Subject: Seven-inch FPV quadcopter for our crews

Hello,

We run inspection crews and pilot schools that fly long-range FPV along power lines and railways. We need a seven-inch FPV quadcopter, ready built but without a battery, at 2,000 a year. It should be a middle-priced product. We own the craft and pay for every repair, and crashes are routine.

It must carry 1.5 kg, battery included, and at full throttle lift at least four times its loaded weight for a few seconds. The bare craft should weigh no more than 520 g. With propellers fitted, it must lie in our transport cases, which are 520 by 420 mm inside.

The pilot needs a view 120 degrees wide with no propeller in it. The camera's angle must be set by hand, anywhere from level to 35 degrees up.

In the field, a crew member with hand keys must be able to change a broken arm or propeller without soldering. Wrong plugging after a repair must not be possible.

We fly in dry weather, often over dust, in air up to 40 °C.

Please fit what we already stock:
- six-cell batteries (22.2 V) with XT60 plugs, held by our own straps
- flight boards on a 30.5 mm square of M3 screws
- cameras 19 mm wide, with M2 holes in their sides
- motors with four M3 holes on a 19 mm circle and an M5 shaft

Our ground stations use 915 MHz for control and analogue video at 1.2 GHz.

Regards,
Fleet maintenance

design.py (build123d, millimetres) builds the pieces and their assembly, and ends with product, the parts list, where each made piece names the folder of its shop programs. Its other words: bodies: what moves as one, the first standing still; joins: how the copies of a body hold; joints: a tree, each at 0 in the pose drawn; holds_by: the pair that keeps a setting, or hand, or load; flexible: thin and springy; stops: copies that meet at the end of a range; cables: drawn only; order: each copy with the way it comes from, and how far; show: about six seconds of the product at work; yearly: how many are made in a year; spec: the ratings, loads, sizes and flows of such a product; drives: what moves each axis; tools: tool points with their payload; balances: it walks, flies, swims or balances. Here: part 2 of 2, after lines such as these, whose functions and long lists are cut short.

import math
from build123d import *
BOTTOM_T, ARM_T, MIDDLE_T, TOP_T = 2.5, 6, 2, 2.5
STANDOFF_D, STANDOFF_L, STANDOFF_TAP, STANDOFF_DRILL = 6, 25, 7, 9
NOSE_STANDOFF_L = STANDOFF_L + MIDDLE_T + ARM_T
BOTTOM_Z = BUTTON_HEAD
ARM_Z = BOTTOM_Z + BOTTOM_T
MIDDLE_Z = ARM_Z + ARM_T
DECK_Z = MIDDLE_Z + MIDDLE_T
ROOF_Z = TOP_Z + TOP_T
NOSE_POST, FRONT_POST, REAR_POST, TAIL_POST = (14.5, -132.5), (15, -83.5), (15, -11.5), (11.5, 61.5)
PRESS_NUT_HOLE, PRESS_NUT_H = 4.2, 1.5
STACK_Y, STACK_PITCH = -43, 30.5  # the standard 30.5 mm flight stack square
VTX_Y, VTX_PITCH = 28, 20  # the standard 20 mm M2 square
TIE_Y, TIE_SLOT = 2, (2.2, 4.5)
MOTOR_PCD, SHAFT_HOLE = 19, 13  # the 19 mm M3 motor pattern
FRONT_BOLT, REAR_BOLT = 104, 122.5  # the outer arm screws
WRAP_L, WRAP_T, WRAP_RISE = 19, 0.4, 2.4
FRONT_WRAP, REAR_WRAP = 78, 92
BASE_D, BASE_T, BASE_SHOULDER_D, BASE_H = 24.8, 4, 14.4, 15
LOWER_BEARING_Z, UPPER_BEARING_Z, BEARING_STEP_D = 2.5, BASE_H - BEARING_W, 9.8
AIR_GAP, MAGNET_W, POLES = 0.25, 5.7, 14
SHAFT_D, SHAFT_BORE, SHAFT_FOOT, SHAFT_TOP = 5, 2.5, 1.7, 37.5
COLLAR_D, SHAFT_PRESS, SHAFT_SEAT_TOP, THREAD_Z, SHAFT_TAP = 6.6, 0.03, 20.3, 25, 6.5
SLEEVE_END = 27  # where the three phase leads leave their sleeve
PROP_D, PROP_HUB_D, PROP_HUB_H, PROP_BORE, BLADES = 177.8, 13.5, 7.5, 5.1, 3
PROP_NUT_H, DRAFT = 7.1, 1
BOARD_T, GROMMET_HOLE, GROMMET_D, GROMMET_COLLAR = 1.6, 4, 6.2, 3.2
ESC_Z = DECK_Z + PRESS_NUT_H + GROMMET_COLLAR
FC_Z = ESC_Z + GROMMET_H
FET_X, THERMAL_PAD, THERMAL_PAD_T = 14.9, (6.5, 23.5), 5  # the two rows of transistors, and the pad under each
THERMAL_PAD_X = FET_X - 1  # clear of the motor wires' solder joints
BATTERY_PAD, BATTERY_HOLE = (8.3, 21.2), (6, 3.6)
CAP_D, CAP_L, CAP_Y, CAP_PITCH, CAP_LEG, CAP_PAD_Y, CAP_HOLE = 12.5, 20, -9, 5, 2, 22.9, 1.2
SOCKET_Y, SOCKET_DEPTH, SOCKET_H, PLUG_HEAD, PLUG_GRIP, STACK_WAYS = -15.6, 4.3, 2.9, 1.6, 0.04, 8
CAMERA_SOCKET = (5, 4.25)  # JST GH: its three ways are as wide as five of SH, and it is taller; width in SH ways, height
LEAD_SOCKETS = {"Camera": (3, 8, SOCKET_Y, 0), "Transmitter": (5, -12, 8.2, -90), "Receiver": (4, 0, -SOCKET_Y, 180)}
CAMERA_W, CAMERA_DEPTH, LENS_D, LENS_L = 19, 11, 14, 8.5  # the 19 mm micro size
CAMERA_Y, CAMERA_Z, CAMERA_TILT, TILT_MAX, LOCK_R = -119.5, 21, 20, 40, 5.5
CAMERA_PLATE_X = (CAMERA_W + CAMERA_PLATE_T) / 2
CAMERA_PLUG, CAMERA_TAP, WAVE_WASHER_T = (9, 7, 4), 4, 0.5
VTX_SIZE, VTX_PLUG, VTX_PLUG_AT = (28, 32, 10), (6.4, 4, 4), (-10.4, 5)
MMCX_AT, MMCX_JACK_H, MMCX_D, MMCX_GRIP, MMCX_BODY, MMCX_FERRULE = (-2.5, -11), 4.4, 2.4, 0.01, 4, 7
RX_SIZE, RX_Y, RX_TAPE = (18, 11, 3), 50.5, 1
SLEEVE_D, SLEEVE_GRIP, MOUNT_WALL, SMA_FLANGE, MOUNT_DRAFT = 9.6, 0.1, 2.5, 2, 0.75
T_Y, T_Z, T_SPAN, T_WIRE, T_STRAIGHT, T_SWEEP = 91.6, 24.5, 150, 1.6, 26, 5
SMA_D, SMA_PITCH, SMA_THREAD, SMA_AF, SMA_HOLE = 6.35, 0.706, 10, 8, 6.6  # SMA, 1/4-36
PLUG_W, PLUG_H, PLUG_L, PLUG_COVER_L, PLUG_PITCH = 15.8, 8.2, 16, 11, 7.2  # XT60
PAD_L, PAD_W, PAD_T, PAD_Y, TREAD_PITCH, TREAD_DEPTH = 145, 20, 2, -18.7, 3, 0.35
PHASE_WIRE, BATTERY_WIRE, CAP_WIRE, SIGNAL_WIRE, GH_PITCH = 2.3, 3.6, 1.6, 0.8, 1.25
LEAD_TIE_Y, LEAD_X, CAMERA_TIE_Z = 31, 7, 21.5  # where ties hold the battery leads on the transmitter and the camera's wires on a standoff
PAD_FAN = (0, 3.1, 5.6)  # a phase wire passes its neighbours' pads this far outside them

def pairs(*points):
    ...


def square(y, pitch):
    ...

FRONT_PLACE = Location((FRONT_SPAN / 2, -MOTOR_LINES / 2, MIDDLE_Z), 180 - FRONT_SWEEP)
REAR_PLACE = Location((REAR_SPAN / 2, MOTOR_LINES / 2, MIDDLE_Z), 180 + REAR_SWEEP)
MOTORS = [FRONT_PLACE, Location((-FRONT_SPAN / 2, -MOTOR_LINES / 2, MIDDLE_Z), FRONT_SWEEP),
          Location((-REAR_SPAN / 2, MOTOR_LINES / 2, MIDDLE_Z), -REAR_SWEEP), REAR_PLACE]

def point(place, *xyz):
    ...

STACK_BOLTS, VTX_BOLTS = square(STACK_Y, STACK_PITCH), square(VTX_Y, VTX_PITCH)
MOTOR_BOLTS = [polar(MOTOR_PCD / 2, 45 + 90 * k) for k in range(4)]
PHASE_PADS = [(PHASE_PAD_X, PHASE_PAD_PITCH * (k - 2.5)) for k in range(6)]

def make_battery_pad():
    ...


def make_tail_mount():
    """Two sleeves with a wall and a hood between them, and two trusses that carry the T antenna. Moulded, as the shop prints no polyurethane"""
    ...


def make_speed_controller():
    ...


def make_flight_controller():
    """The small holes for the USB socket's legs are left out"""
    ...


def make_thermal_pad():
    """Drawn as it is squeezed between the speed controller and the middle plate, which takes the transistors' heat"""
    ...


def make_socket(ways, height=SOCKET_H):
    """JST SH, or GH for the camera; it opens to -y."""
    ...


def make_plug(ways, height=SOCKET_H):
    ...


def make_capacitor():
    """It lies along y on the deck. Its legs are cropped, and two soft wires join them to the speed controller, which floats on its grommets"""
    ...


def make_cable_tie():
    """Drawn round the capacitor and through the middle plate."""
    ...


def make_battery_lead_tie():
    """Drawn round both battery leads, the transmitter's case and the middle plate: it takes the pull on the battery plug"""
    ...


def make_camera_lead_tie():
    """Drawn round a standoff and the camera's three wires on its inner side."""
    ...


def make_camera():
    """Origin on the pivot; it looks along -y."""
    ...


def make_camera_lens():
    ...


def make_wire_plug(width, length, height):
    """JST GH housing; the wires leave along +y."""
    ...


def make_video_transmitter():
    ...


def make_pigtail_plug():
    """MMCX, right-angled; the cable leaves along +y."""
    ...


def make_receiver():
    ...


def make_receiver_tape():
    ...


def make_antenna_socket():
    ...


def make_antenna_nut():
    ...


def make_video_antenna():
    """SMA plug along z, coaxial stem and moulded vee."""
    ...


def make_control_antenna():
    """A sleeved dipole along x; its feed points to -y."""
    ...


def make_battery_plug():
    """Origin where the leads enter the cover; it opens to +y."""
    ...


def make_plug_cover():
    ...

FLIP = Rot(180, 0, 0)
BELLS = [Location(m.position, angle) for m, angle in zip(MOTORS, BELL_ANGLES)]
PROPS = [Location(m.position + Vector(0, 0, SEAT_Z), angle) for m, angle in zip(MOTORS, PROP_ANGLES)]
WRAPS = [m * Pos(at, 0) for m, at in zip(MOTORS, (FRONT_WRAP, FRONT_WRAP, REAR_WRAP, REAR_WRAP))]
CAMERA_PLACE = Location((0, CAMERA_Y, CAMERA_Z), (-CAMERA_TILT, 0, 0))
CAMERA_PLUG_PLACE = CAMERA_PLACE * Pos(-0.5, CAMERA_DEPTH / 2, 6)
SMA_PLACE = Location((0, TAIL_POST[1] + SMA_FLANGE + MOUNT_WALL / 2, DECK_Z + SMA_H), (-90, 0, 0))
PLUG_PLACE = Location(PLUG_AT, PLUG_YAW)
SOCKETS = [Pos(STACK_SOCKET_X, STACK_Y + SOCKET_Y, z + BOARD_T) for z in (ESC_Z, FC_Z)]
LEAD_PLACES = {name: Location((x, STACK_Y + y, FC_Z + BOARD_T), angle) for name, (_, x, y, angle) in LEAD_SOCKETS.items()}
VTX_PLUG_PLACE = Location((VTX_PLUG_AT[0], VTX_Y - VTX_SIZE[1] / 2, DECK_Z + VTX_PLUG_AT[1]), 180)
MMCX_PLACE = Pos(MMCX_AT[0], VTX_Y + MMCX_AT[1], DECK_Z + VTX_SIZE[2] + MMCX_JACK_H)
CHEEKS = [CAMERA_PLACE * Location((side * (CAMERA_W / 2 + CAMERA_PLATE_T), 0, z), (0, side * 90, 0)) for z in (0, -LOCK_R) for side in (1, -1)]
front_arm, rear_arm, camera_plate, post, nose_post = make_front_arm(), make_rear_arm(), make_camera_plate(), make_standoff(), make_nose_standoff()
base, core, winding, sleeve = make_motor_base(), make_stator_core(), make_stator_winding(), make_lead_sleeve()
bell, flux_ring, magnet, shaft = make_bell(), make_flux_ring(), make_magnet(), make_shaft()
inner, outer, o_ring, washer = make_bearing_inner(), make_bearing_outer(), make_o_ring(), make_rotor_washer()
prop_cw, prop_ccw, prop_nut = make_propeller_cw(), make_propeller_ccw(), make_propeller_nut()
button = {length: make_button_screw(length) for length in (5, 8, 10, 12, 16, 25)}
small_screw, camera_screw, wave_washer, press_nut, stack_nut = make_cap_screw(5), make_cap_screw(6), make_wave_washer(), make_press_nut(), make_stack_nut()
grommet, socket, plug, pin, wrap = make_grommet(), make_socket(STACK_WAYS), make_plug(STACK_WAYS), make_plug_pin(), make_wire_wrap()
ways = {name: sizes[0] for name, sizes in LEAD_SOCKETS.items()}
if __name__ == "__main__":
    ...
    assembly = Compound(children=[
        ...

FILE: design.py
        *[Pos(x, y, BOTTOM_Z) * FLIP * button[16] for x, y in pairs(FRONT_POST, REAR_POST)],  # Root screw
        *[Pos(x, y, DECK_Z) * post for x, y in pairs(FRONT_POST, REAR_POST, TAIL_POST)],  # Standoff
        *[Pos(x, y, ARM_Z) * nose_post for x, y in pairs(NOSE_POST)],  # Nose standoff
        *[Pos(x, y, z) * FLIP * button[8] for at, z in ((NOSE_POST, BOTTOM_Z), (TAIL_POST, MIDDLE_Z)) for x, y in pairs(at)],  # Foot screw
        *[Pos(x, y, ROOF_Z) * button[8] for x, y in pairs(NOSE_POST, FRONT_POST, REAR_POST, TAIL_POST)],  # Top screw
        Location((0, PAD_Y, ROOF_Z)) * make_battery_pad(),  # Battery pad-1
        *[m * base for m in MOTORS],  # Motor base
        *[m * Pos(x, y, -ARM_T) * FLIP * button[10] for m in MOTORS for x, y in MOTOR_BOLTS],  # Motor screw
        *[m * core for m in MOTORS],  # Stator core
        *[m * winding for m in MOTORS],  # Stator winding
        *[m * sleeve for m in MOTORS],  # Lead sleeve
        *[m * Pos(0, 0, z) * outer for z in (LOWER_BEARING_Z, UPPER_BEARING_Z) for m in MOTORS],  # Bearing outer ring
        *[m * Pos(0, 0, z) * inner for z in (LOWER_BEARING_Z, UPPER_BEARING_Z) for m in MOTORS],  # Bearing inner ring
        *[b * shaft for b in BELLS],  # Shaft
        *[b * bell for b in BELLS],  # Bell
        *[b * flux_ring for b in BELLS],  # Flux ring
        *[b * Rot(0, 0, 360 * k / POLES) * magnet for b in BELLS for k in range(POLES)],  # Magnet
        *[b * Pos(0, 0, (SHAFT_FOOT + LOWER_BEARING_Z) / 2) * o_ring for b in BELLS],  # Preload ring
        *[b * Pos(0, 0, SHAFT_FOOT) * FLIP * washer for b in BELLS],  # Rotor washer
        *[b * Pos(0, 0, SHAFT_FOOT - 0.5) * FLIP * button[5] for b in BELLS],  # Rotor screw
        *[p * prop_cw for p in PROPS[1::2]],  # Propeller CW
        *[p * prop_ccw for p in PROPS[0::2]],  # Propeller CCW
        *[p * Pos(0, 0, PROP_HUB_H) * prop_nut for p in PROPS],  # Propeller nut
        *[w * wrap for w in WRAPS],  # Wire wrap
        *[Pos(x, y, MIDDLE_Z) * FLIP * button[25] for x, y in STACK_BOLTS],  # Stack screw
        *[Pos(x, y, z - GROMMET_COLLAR) * grommet for z in (ESC_Z, FC_Z) for x, y in STACK_BOLTS],  # Grommet
        *[Pos(x, y, DECK_Z) * make_thermal_pad() for x, y in pairs((THERMAL_PAD_X, STACK_Y))],  # Thermal pad
        Location((0, STACK_Y, ESC_Z)) * make_speed_controller(),  # Speed controller-1
        Location((0, STACK_Y, FC_Z)) * make_flight_controller(),  # Flight controller-1
        *[Pos(x, y, FC_Z + BOARD_T + GROMMET_COLLAR) * stack_nut for x, y in STACK_BOLTS],  # Stack nut
        *[s * socket for s in SOCKETS],  # Stack socket
        *[s * plug for s in SOCKETS],  # Stack plug
        LEAD_PLACES["Camera"] * make_socket(*CAMERA_SOCKET),  # Camera socket-1
        LEAD_PLACES["Camera"] * make_plug(*CAMERA_SOCKET),  # Camera lead plug-1
        LEAD_PLACES["Transmitter"] * make_socket(ways["Transmitter"]),  # Transmitter socket-1
        LEAD_PLACES["Transmitter"] * make_plug(ways["Transmitter"]),  # Transmitter lead plug-1
        LEAD_PLACES["Receiver"] * make_socket(ways["Receiver"]),  # Receiver socket-1
        LEAD_PLACES["Receiver"] * make_plug(ways["Receiver"]),  # Receiver lead plug-1
        Location((0, CAP_Y, DECK_Z)) * make_capacitor(),  # Capacitor-1
        Location((0, TIE_Y, DECK_Z)) * make_cable_tie(),  # Cable tie-1
        *[Plane.YZ.location * Pos(CAMERA_Y, CAMERA_Z, side * CAMERA_PLATE_X) * camera_plate for side in (1, -1)],  # Camera plate
        CAMERA_PLACE * make_camera(),  # Camera-1
        CAMERA_PLACE * make_camera_lens(),  # Camera lens-1
        CAMERA_PLUG_PLACE * make_wire_plug(*CAMERA_PLUG),  # Camera plug-1
        *[c * wave_washer for c in CHEEKS],  # Camera washer
        *[c * Pos(0, 0, WAVE_WASHER_T) * camera_screw for c in CHEEKS],  # Camera screw
        Location((*FRONT_POST, CAMERA_TIE_Z)) * make_camera_lead_tie(),  # Camera lead tie-1
        Location((0, VTX_Y, DECK_Z)) * make_video_transmitter(),  # Video transmitter-1
        VTX_PLUG_PLACE * make_wire_plug(*VTX_PLUG),  # Transmitter plug-1
        MMCX_PLACE * make_pigtail_plug(),  # Pigtail plug-1
        Location((0, LEAD_TIE_Y, DECK_Z)) * make_battery_lead_tie(),  # Battery lead tie-1
        *[Pos(x, y, MIDDLE_Z) * FLIP * small_screw for x, y in VTX_BOLTS],  # Transmitter screw
        Location((0, RX_Y, DECK_Z)) * make_receiver_tape(),  # Receiver tape-1
        Location((0, RX_Y, DECK_Z)) * make_receiver(),  # Receiver-1
        Location((0, TAIL_POST[1], DECK_Z)) * make_tail_mount(),  # Tail mount-1
        SMA_PLACE * make_antenna_socket(),  # Antenna socket-1
        SMA_PLACE * make_antenna_nut(),  # Antenna nut-1
        SMA_PLACE * make_video_antenna(),  # Video antenna-1
        Location((0, T_Y, T_Z)) * make_control_antenna(),  # Control antenna-1
        PLUG_PLACE * make_battery_plug(),  # Battery plug-1
        PLUG_PLACE * make_plug_cover(),  # Plug cover-1
        *[PLUG_PLACE * Pos(side * PLUG_PITCH / 2, 0) * pin for side in (1, -1)],  # Plug pin
    ])


# ---------------------------------------------------------------- wiring
def cable(d, finish, points, body="frame", on_body=0):
    """A cable through the points; its first on_body points move with that body."""
    points = [Vector(p) for p in points]
    legs = [(b - a).normalized() for a, b in zip(points, points[1:])]
    ways = [(a + b).normalized() for a, b in zip(legs[:1] + legs, legs + legs[-1:])]
    return {"d": d, "finish": finish,
            "through": [[body if k < on_body else "frame", [round(v, 2) for v in p], [round(v, 3) for v in w]] for k, (p, w) in enumerate(zip(points, ways))]}


def phase_wires(place, wrap, bolt, curve, pads):
    """Three wires side by side from a left motor to its pads, and their mirror images on the right."""
    r = PHASE_WIRE / 2
    spine = [point(place, x, 0, z) for x, z in ((SLEEVE_END, 1.5), (SLEEVE_END + 10, r + 0.05), (wrap - 8, r + 0.05), (wrap, r + 0.15),
                                                 (wrap + WRAP_L, r + WRAP_RISE), (bolt - 1, MIDDLE_T + PRESS_NUT_H + r + 0.5))] + [Vector(p) for p in curve]
    wires = []
    for k, (x, y) in enumerate(pads):
        fan = [Vector(x + PAD_FAN[k - n], STACK_Y + pads[n][1], ESC_Z + BOARD_T + r + 0.1 * (k - n)) for n in range(k + 1)]
        aside = [Vector(0, 0, 1).cross(b - a).normalized() for a, b in zip(spine[:1] + spine, spine[1:] + fan[:1])]
        aside = [n * math.copysign(1, aside[-1].X) for n in aside]
        run = [p + n * (k - 1) * (PHASE_WIRE + 0.1) for p, n in zip(spine, aside)] + fan
        wires += [cable(PHASE_WIRE, "black rubber", [(side * p.X, p.Y, p.Z) for p in run]) for side in (1, -1)]
    return wires


def battery_lead(side, finish, run):
    x, y = BATTERY_PAD
    z, tied_z = ESC_Z + BOARD_T + BATTERY_WIRE / 2, DECK_Z + VTX_SIZE[2] + BATTERY_WIRE / 2
    inside = [(x, STACK_Y + y, z), (x, -11, z + 1.6), (8.1, TIE_Y, tied_z - 0.1), (7.5, 14, tied_z + 0.2), *[(LEAD_X, LEAD_TIE_Y + d, tied_z) for d in (-6, -2, 2)]]
    return cable(BATTERY_WIRE, finish, [(side * x, y, z) for x, y, z in inside] + run + [point(PLUG_PLACE, side * PLUG_PITCH / 2, y, 0) for y in (-2, 5)])


def capacitor_wire(side, finish):
    """Arched, so that the board moves without pulling on the can."""
    x, leg_y, leg_z, pad_y, pad_z = side * CAP_PITCH / 2, CAP_Y - CAP_LEG, DECK_Z + CAP_D / 2, STACK_Y + CAP_PAD_Y, ESC_Z + BOARD_T + CAP_WIRE / 2
    return cable(CAP_WIRE, finish, [(x, leg_y, leg_z), (x, leg_y - 2.4, leg_z + 0.9), (x, pad_y + 3, pad_z + 0.6), (x, pad_y, pad_z)])


def behind_plug(place, ways, way, distance):
    """A point on a wire, this far behind its JST SH plug."""
    return point(place, way - (ways - 1) / 2, -SOCKET_DEPTH / 2 - PLUG_HEAD - distance, SOCKET_H / 2)


def from_controller(name, way, run):
    return [behind_plug(LEAD_PLACES[name], LEAD_SOCKETS[name][0], way, distance) for distance in (0, run)]


def harness_wire(way, finish):
    (x, y, low), (_, _, high) = (behind_plug(socket, STACK_WAYS, way, 0) for socket in SOCKETS)
    r = (high - low) / 2
    return cable(SIGNAL_WIRE, finish, [(x, y, low), (x, y - 2, low), *[(x, y - 2.5 - r * math.sin(t), low + r - r * math.cos(t)) for t in (math.pi / 4, math.pi / 2, 3 * math.pi / 4)], (x, y - 2, high), (x, y, high)])


def camera_wire(k, finish):
    lane, post_y = GH_PITCH * (k - 1), FRONT_POST[1]
    tied_x = FRONT_POST[0] - (STANDOFF_D + SIGNAL_WIRE) / 2 - GH_PITCH + lane
    return cable(SIGNAL_WIRE, finish, [*(point(CAMERA_PLUG_PLACE, lane, CAMERA_PLUG[1] + d, 0) for d in (0, 2)),
                                       (lane + 1.6, -98.5, 19), (lane + 5.4, -92.5, 15.8), (tied_x - 1.4, post_y - 4.2, 15.2), (tied_x - 0.3, post_y - 1.2, 17),
                                       *[(tied_x, post_y, CAMERA_TIE_Z + d) for d in (-1.5, 1.5)], (tied_x, post_y + 1.3, 26), (tied_x, post_y + 4.5, 27.7),
                                       *(point(LEAD_PLACES["Camera"], lane, -SOCKET_DEPTH / 2 - PLUG_HEAD - d, CAMERA_SOCKET[1] / 2) for d in (6, 0))], "camera", 2)


def transmitter_wire(k, finish):
    """Round the outside of a stack nut and a standoff, one wire above the other."""
    start, high, lane = from_controller("Transmitter", k, 0.4), FC_Z + BOARD_T + SOCKET_H / 2 + 0.9 * k, GH_PITCH * (k - 1.5)
    ends = [point(VTX_PLUG_PLACE, lane, VTX_PLUG[1] + d, 0) for d in (2, 0)]
    return cable(SIGNAL_WIRE, finish, [*start, (-18.5 - 0.5 * k, start[0].Y + 1.2, high - 0.6 * k), (-19.4 - 0.5 * k, -28.5, high), (-19.1, -20, high), (-18.9, REAR_POST[1], high - 1),
                                       (-17 - 0.5 * k, -5 + 0.5 * k, 23.4 + 0.8 * k), (ends[0].X - 1.8, 1.4 + 0.2 * k, 18.6 + 0.4 * k), *ends])


def receiver_wire(k, finish):
    lane, on_vtx = 3.8 - k, DECK_Z + VTX_SIZE[2] + SIGNAL_WIRE / 2
    return cable(SIGNAL_WIRE, finish, [*from_controller("Receiver", k, 4), (lane - 1.5, -4, 27.6), (lane, 12, 25), *[(lane, y, on_vtx + 0.4) for y in (24, 34, 43)],
                                       (lane, 48, 21), (lane, RX_Y, DECK_Z + RX_TAPE + RX_SIZE[2])])


# Supply rails:
#   battery, 6 cells, 22.2 V and 25.2 V when full: XT60 plug, two thin-walled 12 AWG leads, speed controller with its 26 V suppressor,
#     and the capacitor on two 20 AWG wires; 17 A in a hover with the payload, and 170 A at full throttle, which plug, leads and board bear for seconds only; the flight controller then throttles back to 60 A
#   motors 1 to 4, 20 A lasting and 42 A peak each: one 45 A, 40 V channel of the speed controller and the motor's three 18 AWG wires; no brakes or encoders
#   battery voltage, 0.4 A of the 1 A that its contacts bear: eight-wire harness to the flight controller, with four throttle signals and the current signal
#   5 V, 0.3 A of a 3 A converter on the flight controller: camera (three-way plug) and receiver (four-way plug)
#   10 V, 0.6 A of a 2 A converter on the flight controller: video transmitter (four wires in a five-way plug)
#   3.3 V, 0.6 A regulator on the flight controller: processor, inertial sensor, barometer, log memory and video overlay
#   stop: the radio's arming switch and the failsafe cut the throttle signals; there is no fuse or switch, and the plug isolates the battery
CABLES = [
    *phase_wires(FRONT_PLACE, FRONT_WRAP, FRONT_BOLT, [(31, -79.5, 15.6), (26.6, -70, 17.6), (23.9, -59.5, 19.8)], PHASE_PADS[:3]),
    *phase_wires(REAR_PLACE, REAR_WRAP, REAR_BOLT, [(27.5, -3.5, 15.8), (23.8, -17, 18.6), (23.4, -26, 19.9)], PHASE_PADS[3:][::-1]),
    battery_lead(1, "#d8323c plastic", [(5.6, 43, 25.6), (1.8, 54, 29.2), (0.2, 59.5, 33.2), (-0.2, 62.8, 37.1), (0.3, 68.5, 43.4), (3.4, 81.4, 51), (7.8, 93.9, 53.3)]),
    battery_lead(-1, "black rubber", [(-6.6, 43, 25.6), (-4.8, 54, 29.2), (-4.1, 59.5, 33.2), (-3.9, 62.8, 37.1), (-3.5, 68.5, 43.4), (-0.8, 84.3, 51.3), (2.7, 96.3, 53.5)]),
    capacitor_wire(1, "red plastic"), capacitor_wire(-1, "black rubber"),
    *[harness_wire(k, finish) for k, finish in enumerate(["black rubber", "red plastic"] + 6 * ["white plastic"])],
    *[camera_wire(k, finish) for k, finish in enumerate(("red plastic", "black rubber", "yellow plastic"))],
    *[transmitter_wire(k, finish) for k, finish in enumerate(("black rubber", "red plastic", "yellow plastic", "white plastic"))],
    *[receiver_wire(k, finish) for k, finish in enumerate(("black rubber", "red plastic", "white plastic", "yellow plastic"))],
    cable(1.8, "black rubber", [*(point(MMCX_PLACE, 0, MMCX_FERRULE + d, MMCX_BODY / 2) for d in (0, 8)), (-2.2, 41.5, 26.2), (-1.2, 49.2, 20.1),
                                *(point(SMA_PLACE, 0, 0, -MOUNT_WALL / 2 - d) for d in (8, 6))]),
    cable(1.1, "black rubber", [(-5.5, RX_Y - 3, DECK_Z + RX_TAPE + RX_SIZE[2] + 0.55), (-5.2, 52, 18.4), (-3.6, 57, 23), (-2, 62, 25.3), (-1.2, 68, 25.4), (0, T_Y - 11, T_Z + 0.1), (0, T_Y - 6, T_Z)]),
]


# ---------------------------------------------------------------- product
def copies(name, first, last=None):
    return [f"{name}-{n}" for n in range(first, (last or first) + 1)]


def thread(male, d, pitch, start, end):
    return {"male": male, "d": d, "pitch": pitch, "from": list(start), "to": list(end)}


def put(names, way=None, travel=0, **more):
    return {"put": names, **({"from": list(way), "travel": travel} if way else {}), **more}


ABOVE, BELOW, AHEAD, BEHIND = (0, 0, 1), (0, 0, -1), (0, -1, 0), (0, 1, 0)
ROTORS = {1: "front left rotor", 2: "front right rotor", 3: "rear right rotor", 4: "rear left rotor"}
PROP_OF = {1: "Propeller CCW-1", 2: "Propeller CW-1", 3: "Propeller CCW-2", 4: "Propeller CW-2"}
TURNS = {1: 1, 2: -1, 3: 1, 4: -1}
MOTOR = "brushless outrunner motor 2808, 12 slots, 14 poles, 1300 KV, 25 V, 45 A, balanced, with M5 shaft and leads"
CAMERA = "FPV micro camera 19 mm with M2 brass inserts and plug-in lead, 1000 TVL, 5 V 0.6 W"
VTX = "video transmitter 1.2 GHz with plug-in lead, 800 mW output, 7 to 36 V"
XT60 = "XT60H-M battery plug, 60 A"
SMA = "SMA bulkhead socket with MMCX pigtail"


def magnets(n):
    return copies("Magnet", POLES * (n - 1) + 1, POLES * n)


def laminate(folder):
    return {"folder": folder, "material": "phenolic laminate", "finish": "#1d1e1d plastic"}


def anodised(folder, alloy):
    return {"folder": folder, "material": f"aluminium {alloy}", "finish": "black anodised"}


def of_motor(material, finish, grams, **more):
    return {"bought": MOTOR, "material": material, "finish": finish, "grams": grams, **more}


def jst(name, grams, series="SH"):
    return {"bought": f"JST {series} {name}", "material": "PA6", "finish": "white plastic", "grams": grams}


def stator(n):
    return [f"{piece}-{n}" for piece in ("Motor base", "Stator core", "Stator winding", "Lead sleeve", "Bearing outer ring")] + [f"Bearing outer ring-{n + 4}"]


def rotor(n):
    return [f"{piece}-{n}" for piece in ("Shaft", "Bell", "Flux ring", "Bearing inner ring", "Preload ring", "Rotor washer", "Rotor screw")] + [f"Bearing inner ring-{n + 4}"] + magnets(n)


def board_steps(board, n, sockets):
    return [{"group": board, "steps": [put([f"{board}-1"]), put(sockets, ABOVE, 5), put(copies("Grommet", 4 * n - 3, 4 * n), ABOVE, 10)]}, put([f"@{board}"], ABOVE, 30)]


product = {
    "name": "7-inch FPV quadcopter",
    "yearly": 2000,
    "pieces": {
        "Bottom plate": anodised("bottom_plate", "6061-T6"), "Middle plate": anodised("middle_plate", "6061-T6"), "Top plate": laminate("top_plate"),
        "Front arm": anodised("front_arm", "7075-T6"), "Rear arm": anodised("rear_arm", "7075-T6"), "Camera plate": laminate("camera_plate"),
        **{name: {**anodised(folder, "6061-T6"),
                  "threads": [thread(False, 3, 0.5, (0, 0, 0), (0, 0, STANDOFF_TAP)), thread(False, 3, 0.5, (0, 0, length), (0, 0, length - STANDOFF_TAP))]}
           for name, folder, length in (("Standoff", "standoff", STANDOFF_L), ("Nose standoff", "nose_standoff", NOSE_STANDOFF_L))},
        "Battery pad": {"folder": "battery_pad", "material": "rubber EPDM", "finish": "black rubber"},
        "Tail mount": {"folder": "tail_mount", "material": "TPU", "finish": "#1a1a1a plastic"},
        "Propeller CW": {"folder": "propeller_cw", "material": "PA6-GF30", "finish": "#0c0c10 plastic"},
        "Propeller CCW": {"folder": "propeller_ccw", "material": "PA6-GF30", "finish": "#0c0c10 plastic"},
        "Speed controller": {"folder": "speed_controller", "material": "FR4", "finish": "black plastic"},
        "Flight controller": {"folder": "flight_controller", "material": "FR4", "finish": "black plastic"},
        # A 2808 motor weighs 55 g without its leads; the shares of its parts are estimates
        "Motor base": of_motor("aluminium", "black anodised", 3.6, threads=[thread(False, 3, 0.5, (x, y, 0), (x, y, BASE_T)) for x, y in MOTOR_BOLTS]),
        "Stator core": of_motor("electrical steel", "dark grey paint", 15), "Stator winding": of_motor("copper", "#4a2614 paint", 9),
        "Lead sleeve": of_motor("rubber", "black rubber", 0.8),
        "Bearing outer ring": of_motor("steel", "steel", 1.4), "Bearing inner ring": of_motor("steel", "steel", 0.5),
        "Shaft": of_motor("titanium", "stainless steel", 2.4, threads=[thread(True, SHAFT_D, 0.8, (0, 0, THREAD_Z), (0, 0, SHAFT_TOP))]),
        "Bell": of_motor("aluminium", "black anodised", 3), "Flux ring": of_motor("steel", "black paint", 7.2), "Magnet": of_motor("neodymium", "nickel", 0.69),
        "Preload ring": of_motor("rubber NBR", "black rubber", 0.02), "Rotor washer": of_motor("steel", "steel", 0.1), "Rotor screw": of_motor("steel", "blackened steel", 0.45),
        "Propeller nut": {"bought": "DIN 6926 M5 flanged nylon-insert lock nut", "material": "steel", "finish": "blackened steel", "grams": 2.2,
                          "threads": [thread(False, 5, 0.8, (0, 0, 0), (0, 0, PROP_NUT_H))]},
        "Press nut": {"bought": "CLINCH M3"}, "Stack nut": {"bought": "ISO10511 M3"},
        "Arm screw": {"bought": "ISO7380 M3x12"}, "Root screw": {"bought": "ISO7380 M3x16"}, "Motor screw": {"bought": "ISO7380 M3x10"},
        "Foot screw": {"bought": "ISO7380 M3x8"}, "Top screw": {"bought": "ISO7380 M3x8", "finish": "stainless steel"},
        "Stack screw": {"bought": "ISO7380 M3x25"}, "Transmitter screw": {"bought": "ISO4762 M2x5"},
        "Camera screw": {"bought": "ISO4762 M2x6"}, "Camera washer": {"bought": "DIN137 M2"},
        "Grommet": {"bought": "silicone damping grommet M3 x 8, for a 4 mm hole", "material": "silicone", "finish": "blue plastic", "grams": 0.17},
        "Thermal pad": {"bought": f"thermal pad, soft insulating silicone, 6 W/mK, self-adhesive, {THERMAL_PAD[0]} x {THERMAL_PAD[1]} x {THERMAL_PAD_T}",
                        "material": "silicone", "finish": "grey rubber", "grams": 2.4},
        "Stack socket": jst("socket SM08B-SRSS-TB", 0.15), "Stack plug": jst("plug SHR-08V-S", 0.1),
        **{f"{name} socket": jst(f"socket SM{ways:02}B-SRSS-TB", 0.1) for name, (ways, *_) in LEAD_SOCKETS.items()},
        **{f"{name} lead plug": jst(f"plug SHR-{ways:02}V-S", 0.05) for name, (ways, *_) in LEAD_SOCKETS.items()},
        # The camera's pair replaces the SH one of the lines above
        "Camera socket": jst("socket SM03B-GHS-TB", 0.15, "GH"), "Camera lead plug": jst("plug GHR-03V-S", 0.1, "GH"),
        "Capacitor": {"bought": "electrolytic capacitor 1000 uF 35 V, low ESR, 12.5 x 20", "material": "aluminium", "finish": "black plastic", "grams": 3.8},
        **{name: {"bought": f"cable tie 2.5 x {length}, nylon, 80 N", "material": "pa66", "finish": "black plastic", "grams": 0.3, "flexible": True}
           for name, length in (("Cable tie", 100), ("Camera lead tie", 100), ("Battery lead tie", 150))},
        "Wire wrap": {"bought": "self-adhesive cloth harness tape 19 mm", "material": "fabric", "finish": "#191a1a rubber", "grams": 0.3},
        "Camera": {"bought": CAMERA, "material": "ABS", "finish": "black plastic", "grams": 7.5,
                   "threads": [thread(False, 2, 0.4, (s * CAMERA_W / 2, 0, z), (s * (CAMERA_W / 2 - CAMERA_TAP), 0, z)) for s in (1, -1) for z in (0, -LOCK_R)]},
        "Camera lens": {"bought": CAMERA, "material": "glass", "finish": "clear", "grams": 0.4},
        "Camera plug": {"bought": CAMERA, "material": "PA6", "finish": "white plastic", "grams": 0.2},
        "Video transmitter": {"bought": VTX, "material": "aluminium", "finish": "black anodised", "grams": 16,
                              "threads": [thread(False, 2, 0.4, (x, y, 0), (x, y, 4.5)) for x, y in square(0, VTX_PITCH)]},
        "Transmitter plug": {"bought": VTX, "material": "PA6", "finish": "white plastic", "grams": 0.1},
        "Pigtail plug": {"bought": "MMCX right-angle plug, crimped on the pigtail", "material": "brass", "finish": "brass", "grams": 0.6},
        "Receiver": {"bought": "control receiver 915 MHz with lead, 11 x 18, 5 V 0.5 W", "material": "FR4", "finish": "black plastic", "grams": 1},
        "Receiver tape": {"bought": "double-sided foam tape 1 mm", "material": "foam", "finish": "grey plastic", "grams": 0.1},
        "Antenna socket": {"bought": SMA, "material": "brass", "finish": "brass", "grams": 2.6,
                           "threads": [thread(True, SMA_D, SMA_PITCH, (0, 0, -MOUNT_WALL / 2), (0, 0, SMA_THREAD - MOUNT_WALL / 2))]},
        "Antenna nut": {"bought": "SMA panel nut 1/4-36", "material": "brass", "finish": "brass", "grams": 0.4,
                        "threads": [thread(False, SMA_D, SMA_PITCH, (0, 0, MOUNT_WALL / 2), (0, 0, MOUNT_WALL / 2 + 2))]},
        "Video antenna": {"bought": "V dipole antenna 1.2 GHz, SMA plug", "material": "ABS", "finish": "#181818 plastic", "grams": 8,
                          "threads": [thread(False, SMA_D, SMA_PITCH, (0, 0, 4), (0, 0, SMA_THREAD - MOUNT_WALL / 2))]},
        "Control antenna": {"bought": "T dipole antenna 915 MHz, U.FL plug", "material": "TPE", "finish": "#181818 plastic", "grams": 3.4},
        "Battery plug": {"bought": XT60, "material": "PA6", "finish": "#f2bc35 plastic", "grams": 1.6},
        "Plug cover": {"bought": XT60, "material": "PA6", "finish": "#3c3f3f plastic", "grams": 0.9},
        "Plug pin": {"bought": XT60, "material": "brass", "finish": "brass", "grams": 1.2},
    },
    "bodies": {
        "frame": ["Bottom plate-1"],
        **{name: rotor(n) + [PROP_OF[n], f"Propeller nut-{n}"] for n, name in ROTORS.items()},
        "camera": ["Camera-1", "Camera lens-1", "Camera plug-1", *copies("Camera screw", 1, 4), *copies("Camera washer", 1, 4)],
    },

    "joins": [
        *[[nut, "Middle plate-1", "press"] for nut in copies("Press nut", 1, 8)],
        # The glue on these threads is medium thread lock, which a key undoes
        *[join for n in ROTORS for join in (
            *[[screw, f"Motor base-{n}", "glue"] for screw in copies("Motor screw", 4 * n - 3, 4 * n)],
            [f"Arm screw-{n}", f"Press nut-{n}", "glue"], [f"Root screw-{n}", f"Standoff-{n}", "glue"])],
        *[[wrap, arm, "glue"] for wrap, arm in zip(copies("Wire wrap", 1, 4), copies("Front arm", 1, 2) + copies("Rear arm", 1, 2))],
        ["Battery pad-1", "Top plate-1", "glue"], ["Receiver tape-1", "Middle plate-1", "glue"], ["Receiver-1", "Receiver tape-1", "glue"],
        *[[pad, "Middle plate-1", "glue"] for pad in copies("Thermal pad", 1, 2)],
        ["Stack socket-1", "Speed controller-1", "solder"], ["Stack socket-2", "Flight controller-1", "solder"],
        *[[f"{name} socket-1", "Flight controller-1", "solder"] for name in LEAD_SOCKETS],
        # The plugs hold by their contacts and small ribs, and pull out by hand
        ["Stack plug-1", "Stack socket-1", "press"], ["Stack plug-2", "Stack socket-2", "press"], ["Pigtail plug-1", "Video transmitter-1", "press"],
        *[[f"{name} lead plug-1", f"{name} socket-1", "press"] for name in LEAD_SOCKETS],
        ["Cable tie-1", "Capacitor-1", "tie"], ["Battery lead tie-1", "Video transmitter-1", "tie"], ["Camera lead tie-1", "Standoff-1", "tie"],
        ["Tail mount-1", "Standoff-5", "press"], ["Tail mount-1", "Standoff-6", "press"], ["Control antenna-1", "Tail mount-1", "snap"],
    ],
    "joints": [
        *[{"name": name, "type": "hinge", "on": "frame", "moves": name, "at": list(point(MOTORS[n - 1], 0, 0, UPPER_BEARING_Z)), "axis": [0, 0, 1]} for n, name in ROTORS.items()],
        {"name": "camera tilt", "type": "hinge", "on": "frame", "moves": "camera", "at": [0, CAMERA_Y, CAMERA_Z], "axis": [-1, 0, 0],
         "range": [-CAMERA_TILT, TILT_MAX - CAMERA_TILT], "holds_by": ["Camera washer-3", "Camera plate-1"]},
    ],
    "stops": [{"joint": "camera tilt", "at": at, "between": ["Camera screw-3", "Camera plate-1"]} for at in (-CAMERA_TILT, TILT_MAX - CAMERA_TILT)],
    # 1300 KV is 0.0073 N m an ampere: 20 A lasting and 42 A peak; 21,500 rpm under load
    "drives": [{"joint": name, "by": [f"Stator core-{n}", f"Flux ring-{n}"], "rated": 0.15, "peak": 0.31, "speed": 129000, "brake": False} for n, name in ROTORS.items()],
    # The payload is the pilot's battery and load, strapped on the pad; neither they nor their straps come with the craft
    "tools": [{"on": "Top plate-1", "at": [0, PAD_Y, ROOF_Z + PAD_T], "payload_kg": 1.5}],
    "balances": True,
    "cables": CABLES,
    "order": [
        put(["Middle plate-1"]),
        put(copies("Press nut", 1, 8), ABOVE, 5),
        put(copies("Stack screw", 1, 4), BELOW, 30),
        put(copies("Front arm", 1) + copies("Rear arm", 1), BELOW, 10), put(copies("Front arm", 2) + copies("Rear arm", 2), BELOW, 10),
        put(["Bottom plate-1"], BELOW, 10),
        put(copies("Arm screw", 1, 4), BELOW, 15), put(copies("Root screw", 1, 4) + copies("Foot screw", 1, 4), BELOW, 20),
        put(copies("Standoff", 1, 6) + copies("Nose standoff", 1, 2), ABOVE, 10),
        *[step for n in ROTORS for step in (put(stator(n) + rotor(n), ABOVE, 20), put(copies("Motor screw", 4 * n - 3, 4 * n), BELOW, 12))],
        put(copies("Thermal pad", 1, 2), ABOVE, 10),
        # The battery plug's leads and the capacitor's wires are soldered to the speed controller on the bench, and the motors' wires on the open deck
        *board_steps("Speed controller", 1, ["Stack socket-1"]),
        put(["Battery plug-1", "Plug cover-1", "Plug pin-1", "Plug pin-2"], ABOVE, 20), put(["Capacitor-1"], ABOVE, 30),
        put(copies("Wire wrap", 1, 4), in_place="wound"), put(["Stack plug-1"], AHEAD, 6),
        *board_steps("Flight controller", 2, ["Stack socket-2", *(f"{name} socket-1" for name in LEAD_SOCKETS)]),
        put(copies("Stack nut", 1, 4), ABOVE, 10), put(["Stack plug-2"], AHEAD, 6), put(["Cable tie-1"], in_place="threaded"),
        put(["Video transmitter-1", "Transmitter plug-1"], ABOVE, 30), put(copies("Transmitter screw", 1, 4), BELOW, 12), put(["Transmitter lead plug-1"], (-1, 0, 0), 6),
        put(["Receiver tape-1"], ABOVE, 30), put(["Receiver-1"], ABOVE, 30), put(["Receiver lead plug-1"], BEHIND, 6),
        put(["Battery lead tie-1"], in_place="tied"),
        {"group": "camera", "steps": [
            put(["Camera-1", "Camera lens-1", "Camera plug-1"]), put(["Camera plate-1"], (1, 0, 0), 5), put(["Camera plate-2"], (-1, 0, 0), 5),
            *[put([f"{piece}-{n}", f"{piece}-{n + 2}"], (side, 0, 0), 8) for piece in ("Camera washer", "Camera screw") for n, side in ((1, 1), (2, -1))]]},
        put(["@camera"], ABOVE, 40), put(["Camera lead plug-1"], AHEAD, 6), put(["Camera lead tie-1"], in_place="tied"),
        {"group": "tail", "steps": [
            put(["Tail mount-1"]), put(["Antenna socket-1"], AHEAD, 15), put(["Antenna nut-1"], BEHIND, 12), put(["Control antenna-1"], BELOW, 10)]},
        put(["@tail"], ABOVE, 30), put(["Video antenna-1"], BEHIND, 10), put(["Pigtail plug-1"], ABOVE, 6),
        # The craft is powered and tried while it is open; then the top plate's fork goes down round the battery leads
        put(["Top plate-1"], ABOVE, 10), put(copies("Top screw", 1, 8), ABOVE, 10), put(["Battery pad-1"], ABOVE, 5),
        put(list(PROP_OF.values()), ABOVE, 20), put(copies("Propeller nut", 1, 4), ABOVE, 10),
    ],
    "show": [
        {"move": {"camera tilt": -CAMERA_TILT}, "seconds": 0.6},
        {"move": {"camera tilt": TILT_MAX - CAMERA_TILT - 5}, "seconds": 0.9},
        {"move": {name: 360 * TURNS[n] for n, name in ROTORS.items()}, "seconds": 1.5},
        {"move": {name: 2880 * TURNS[n] for n, name in ROTORS.items()}, "seconds": 3, "steady": True},
    ],
    # The loads are each rotor's full thrust, and the payload at the 5 g that this gives.
    "spec": {"grams": 520, "volts": 22.2,
             "loads": [*[{"on": f"Motor base-{n}", "newtons": 25, "way": list(ABOVE)} for n in ROTORS], {"on": "Top plate-1", "newtons": 75, "way": list(BELOW), "at": [0, PAD_Y, ROOF_Z]}],
             "mates": [["Middle plate-1", f"holes {STACK_PITCH}"], ["Front arm-1", f"PCD {MOTOR_PCD}"], ["Rear arm-1", f"PCD {MOTOR_PCD}"], ["Shaft-1", "M5"]]},
}
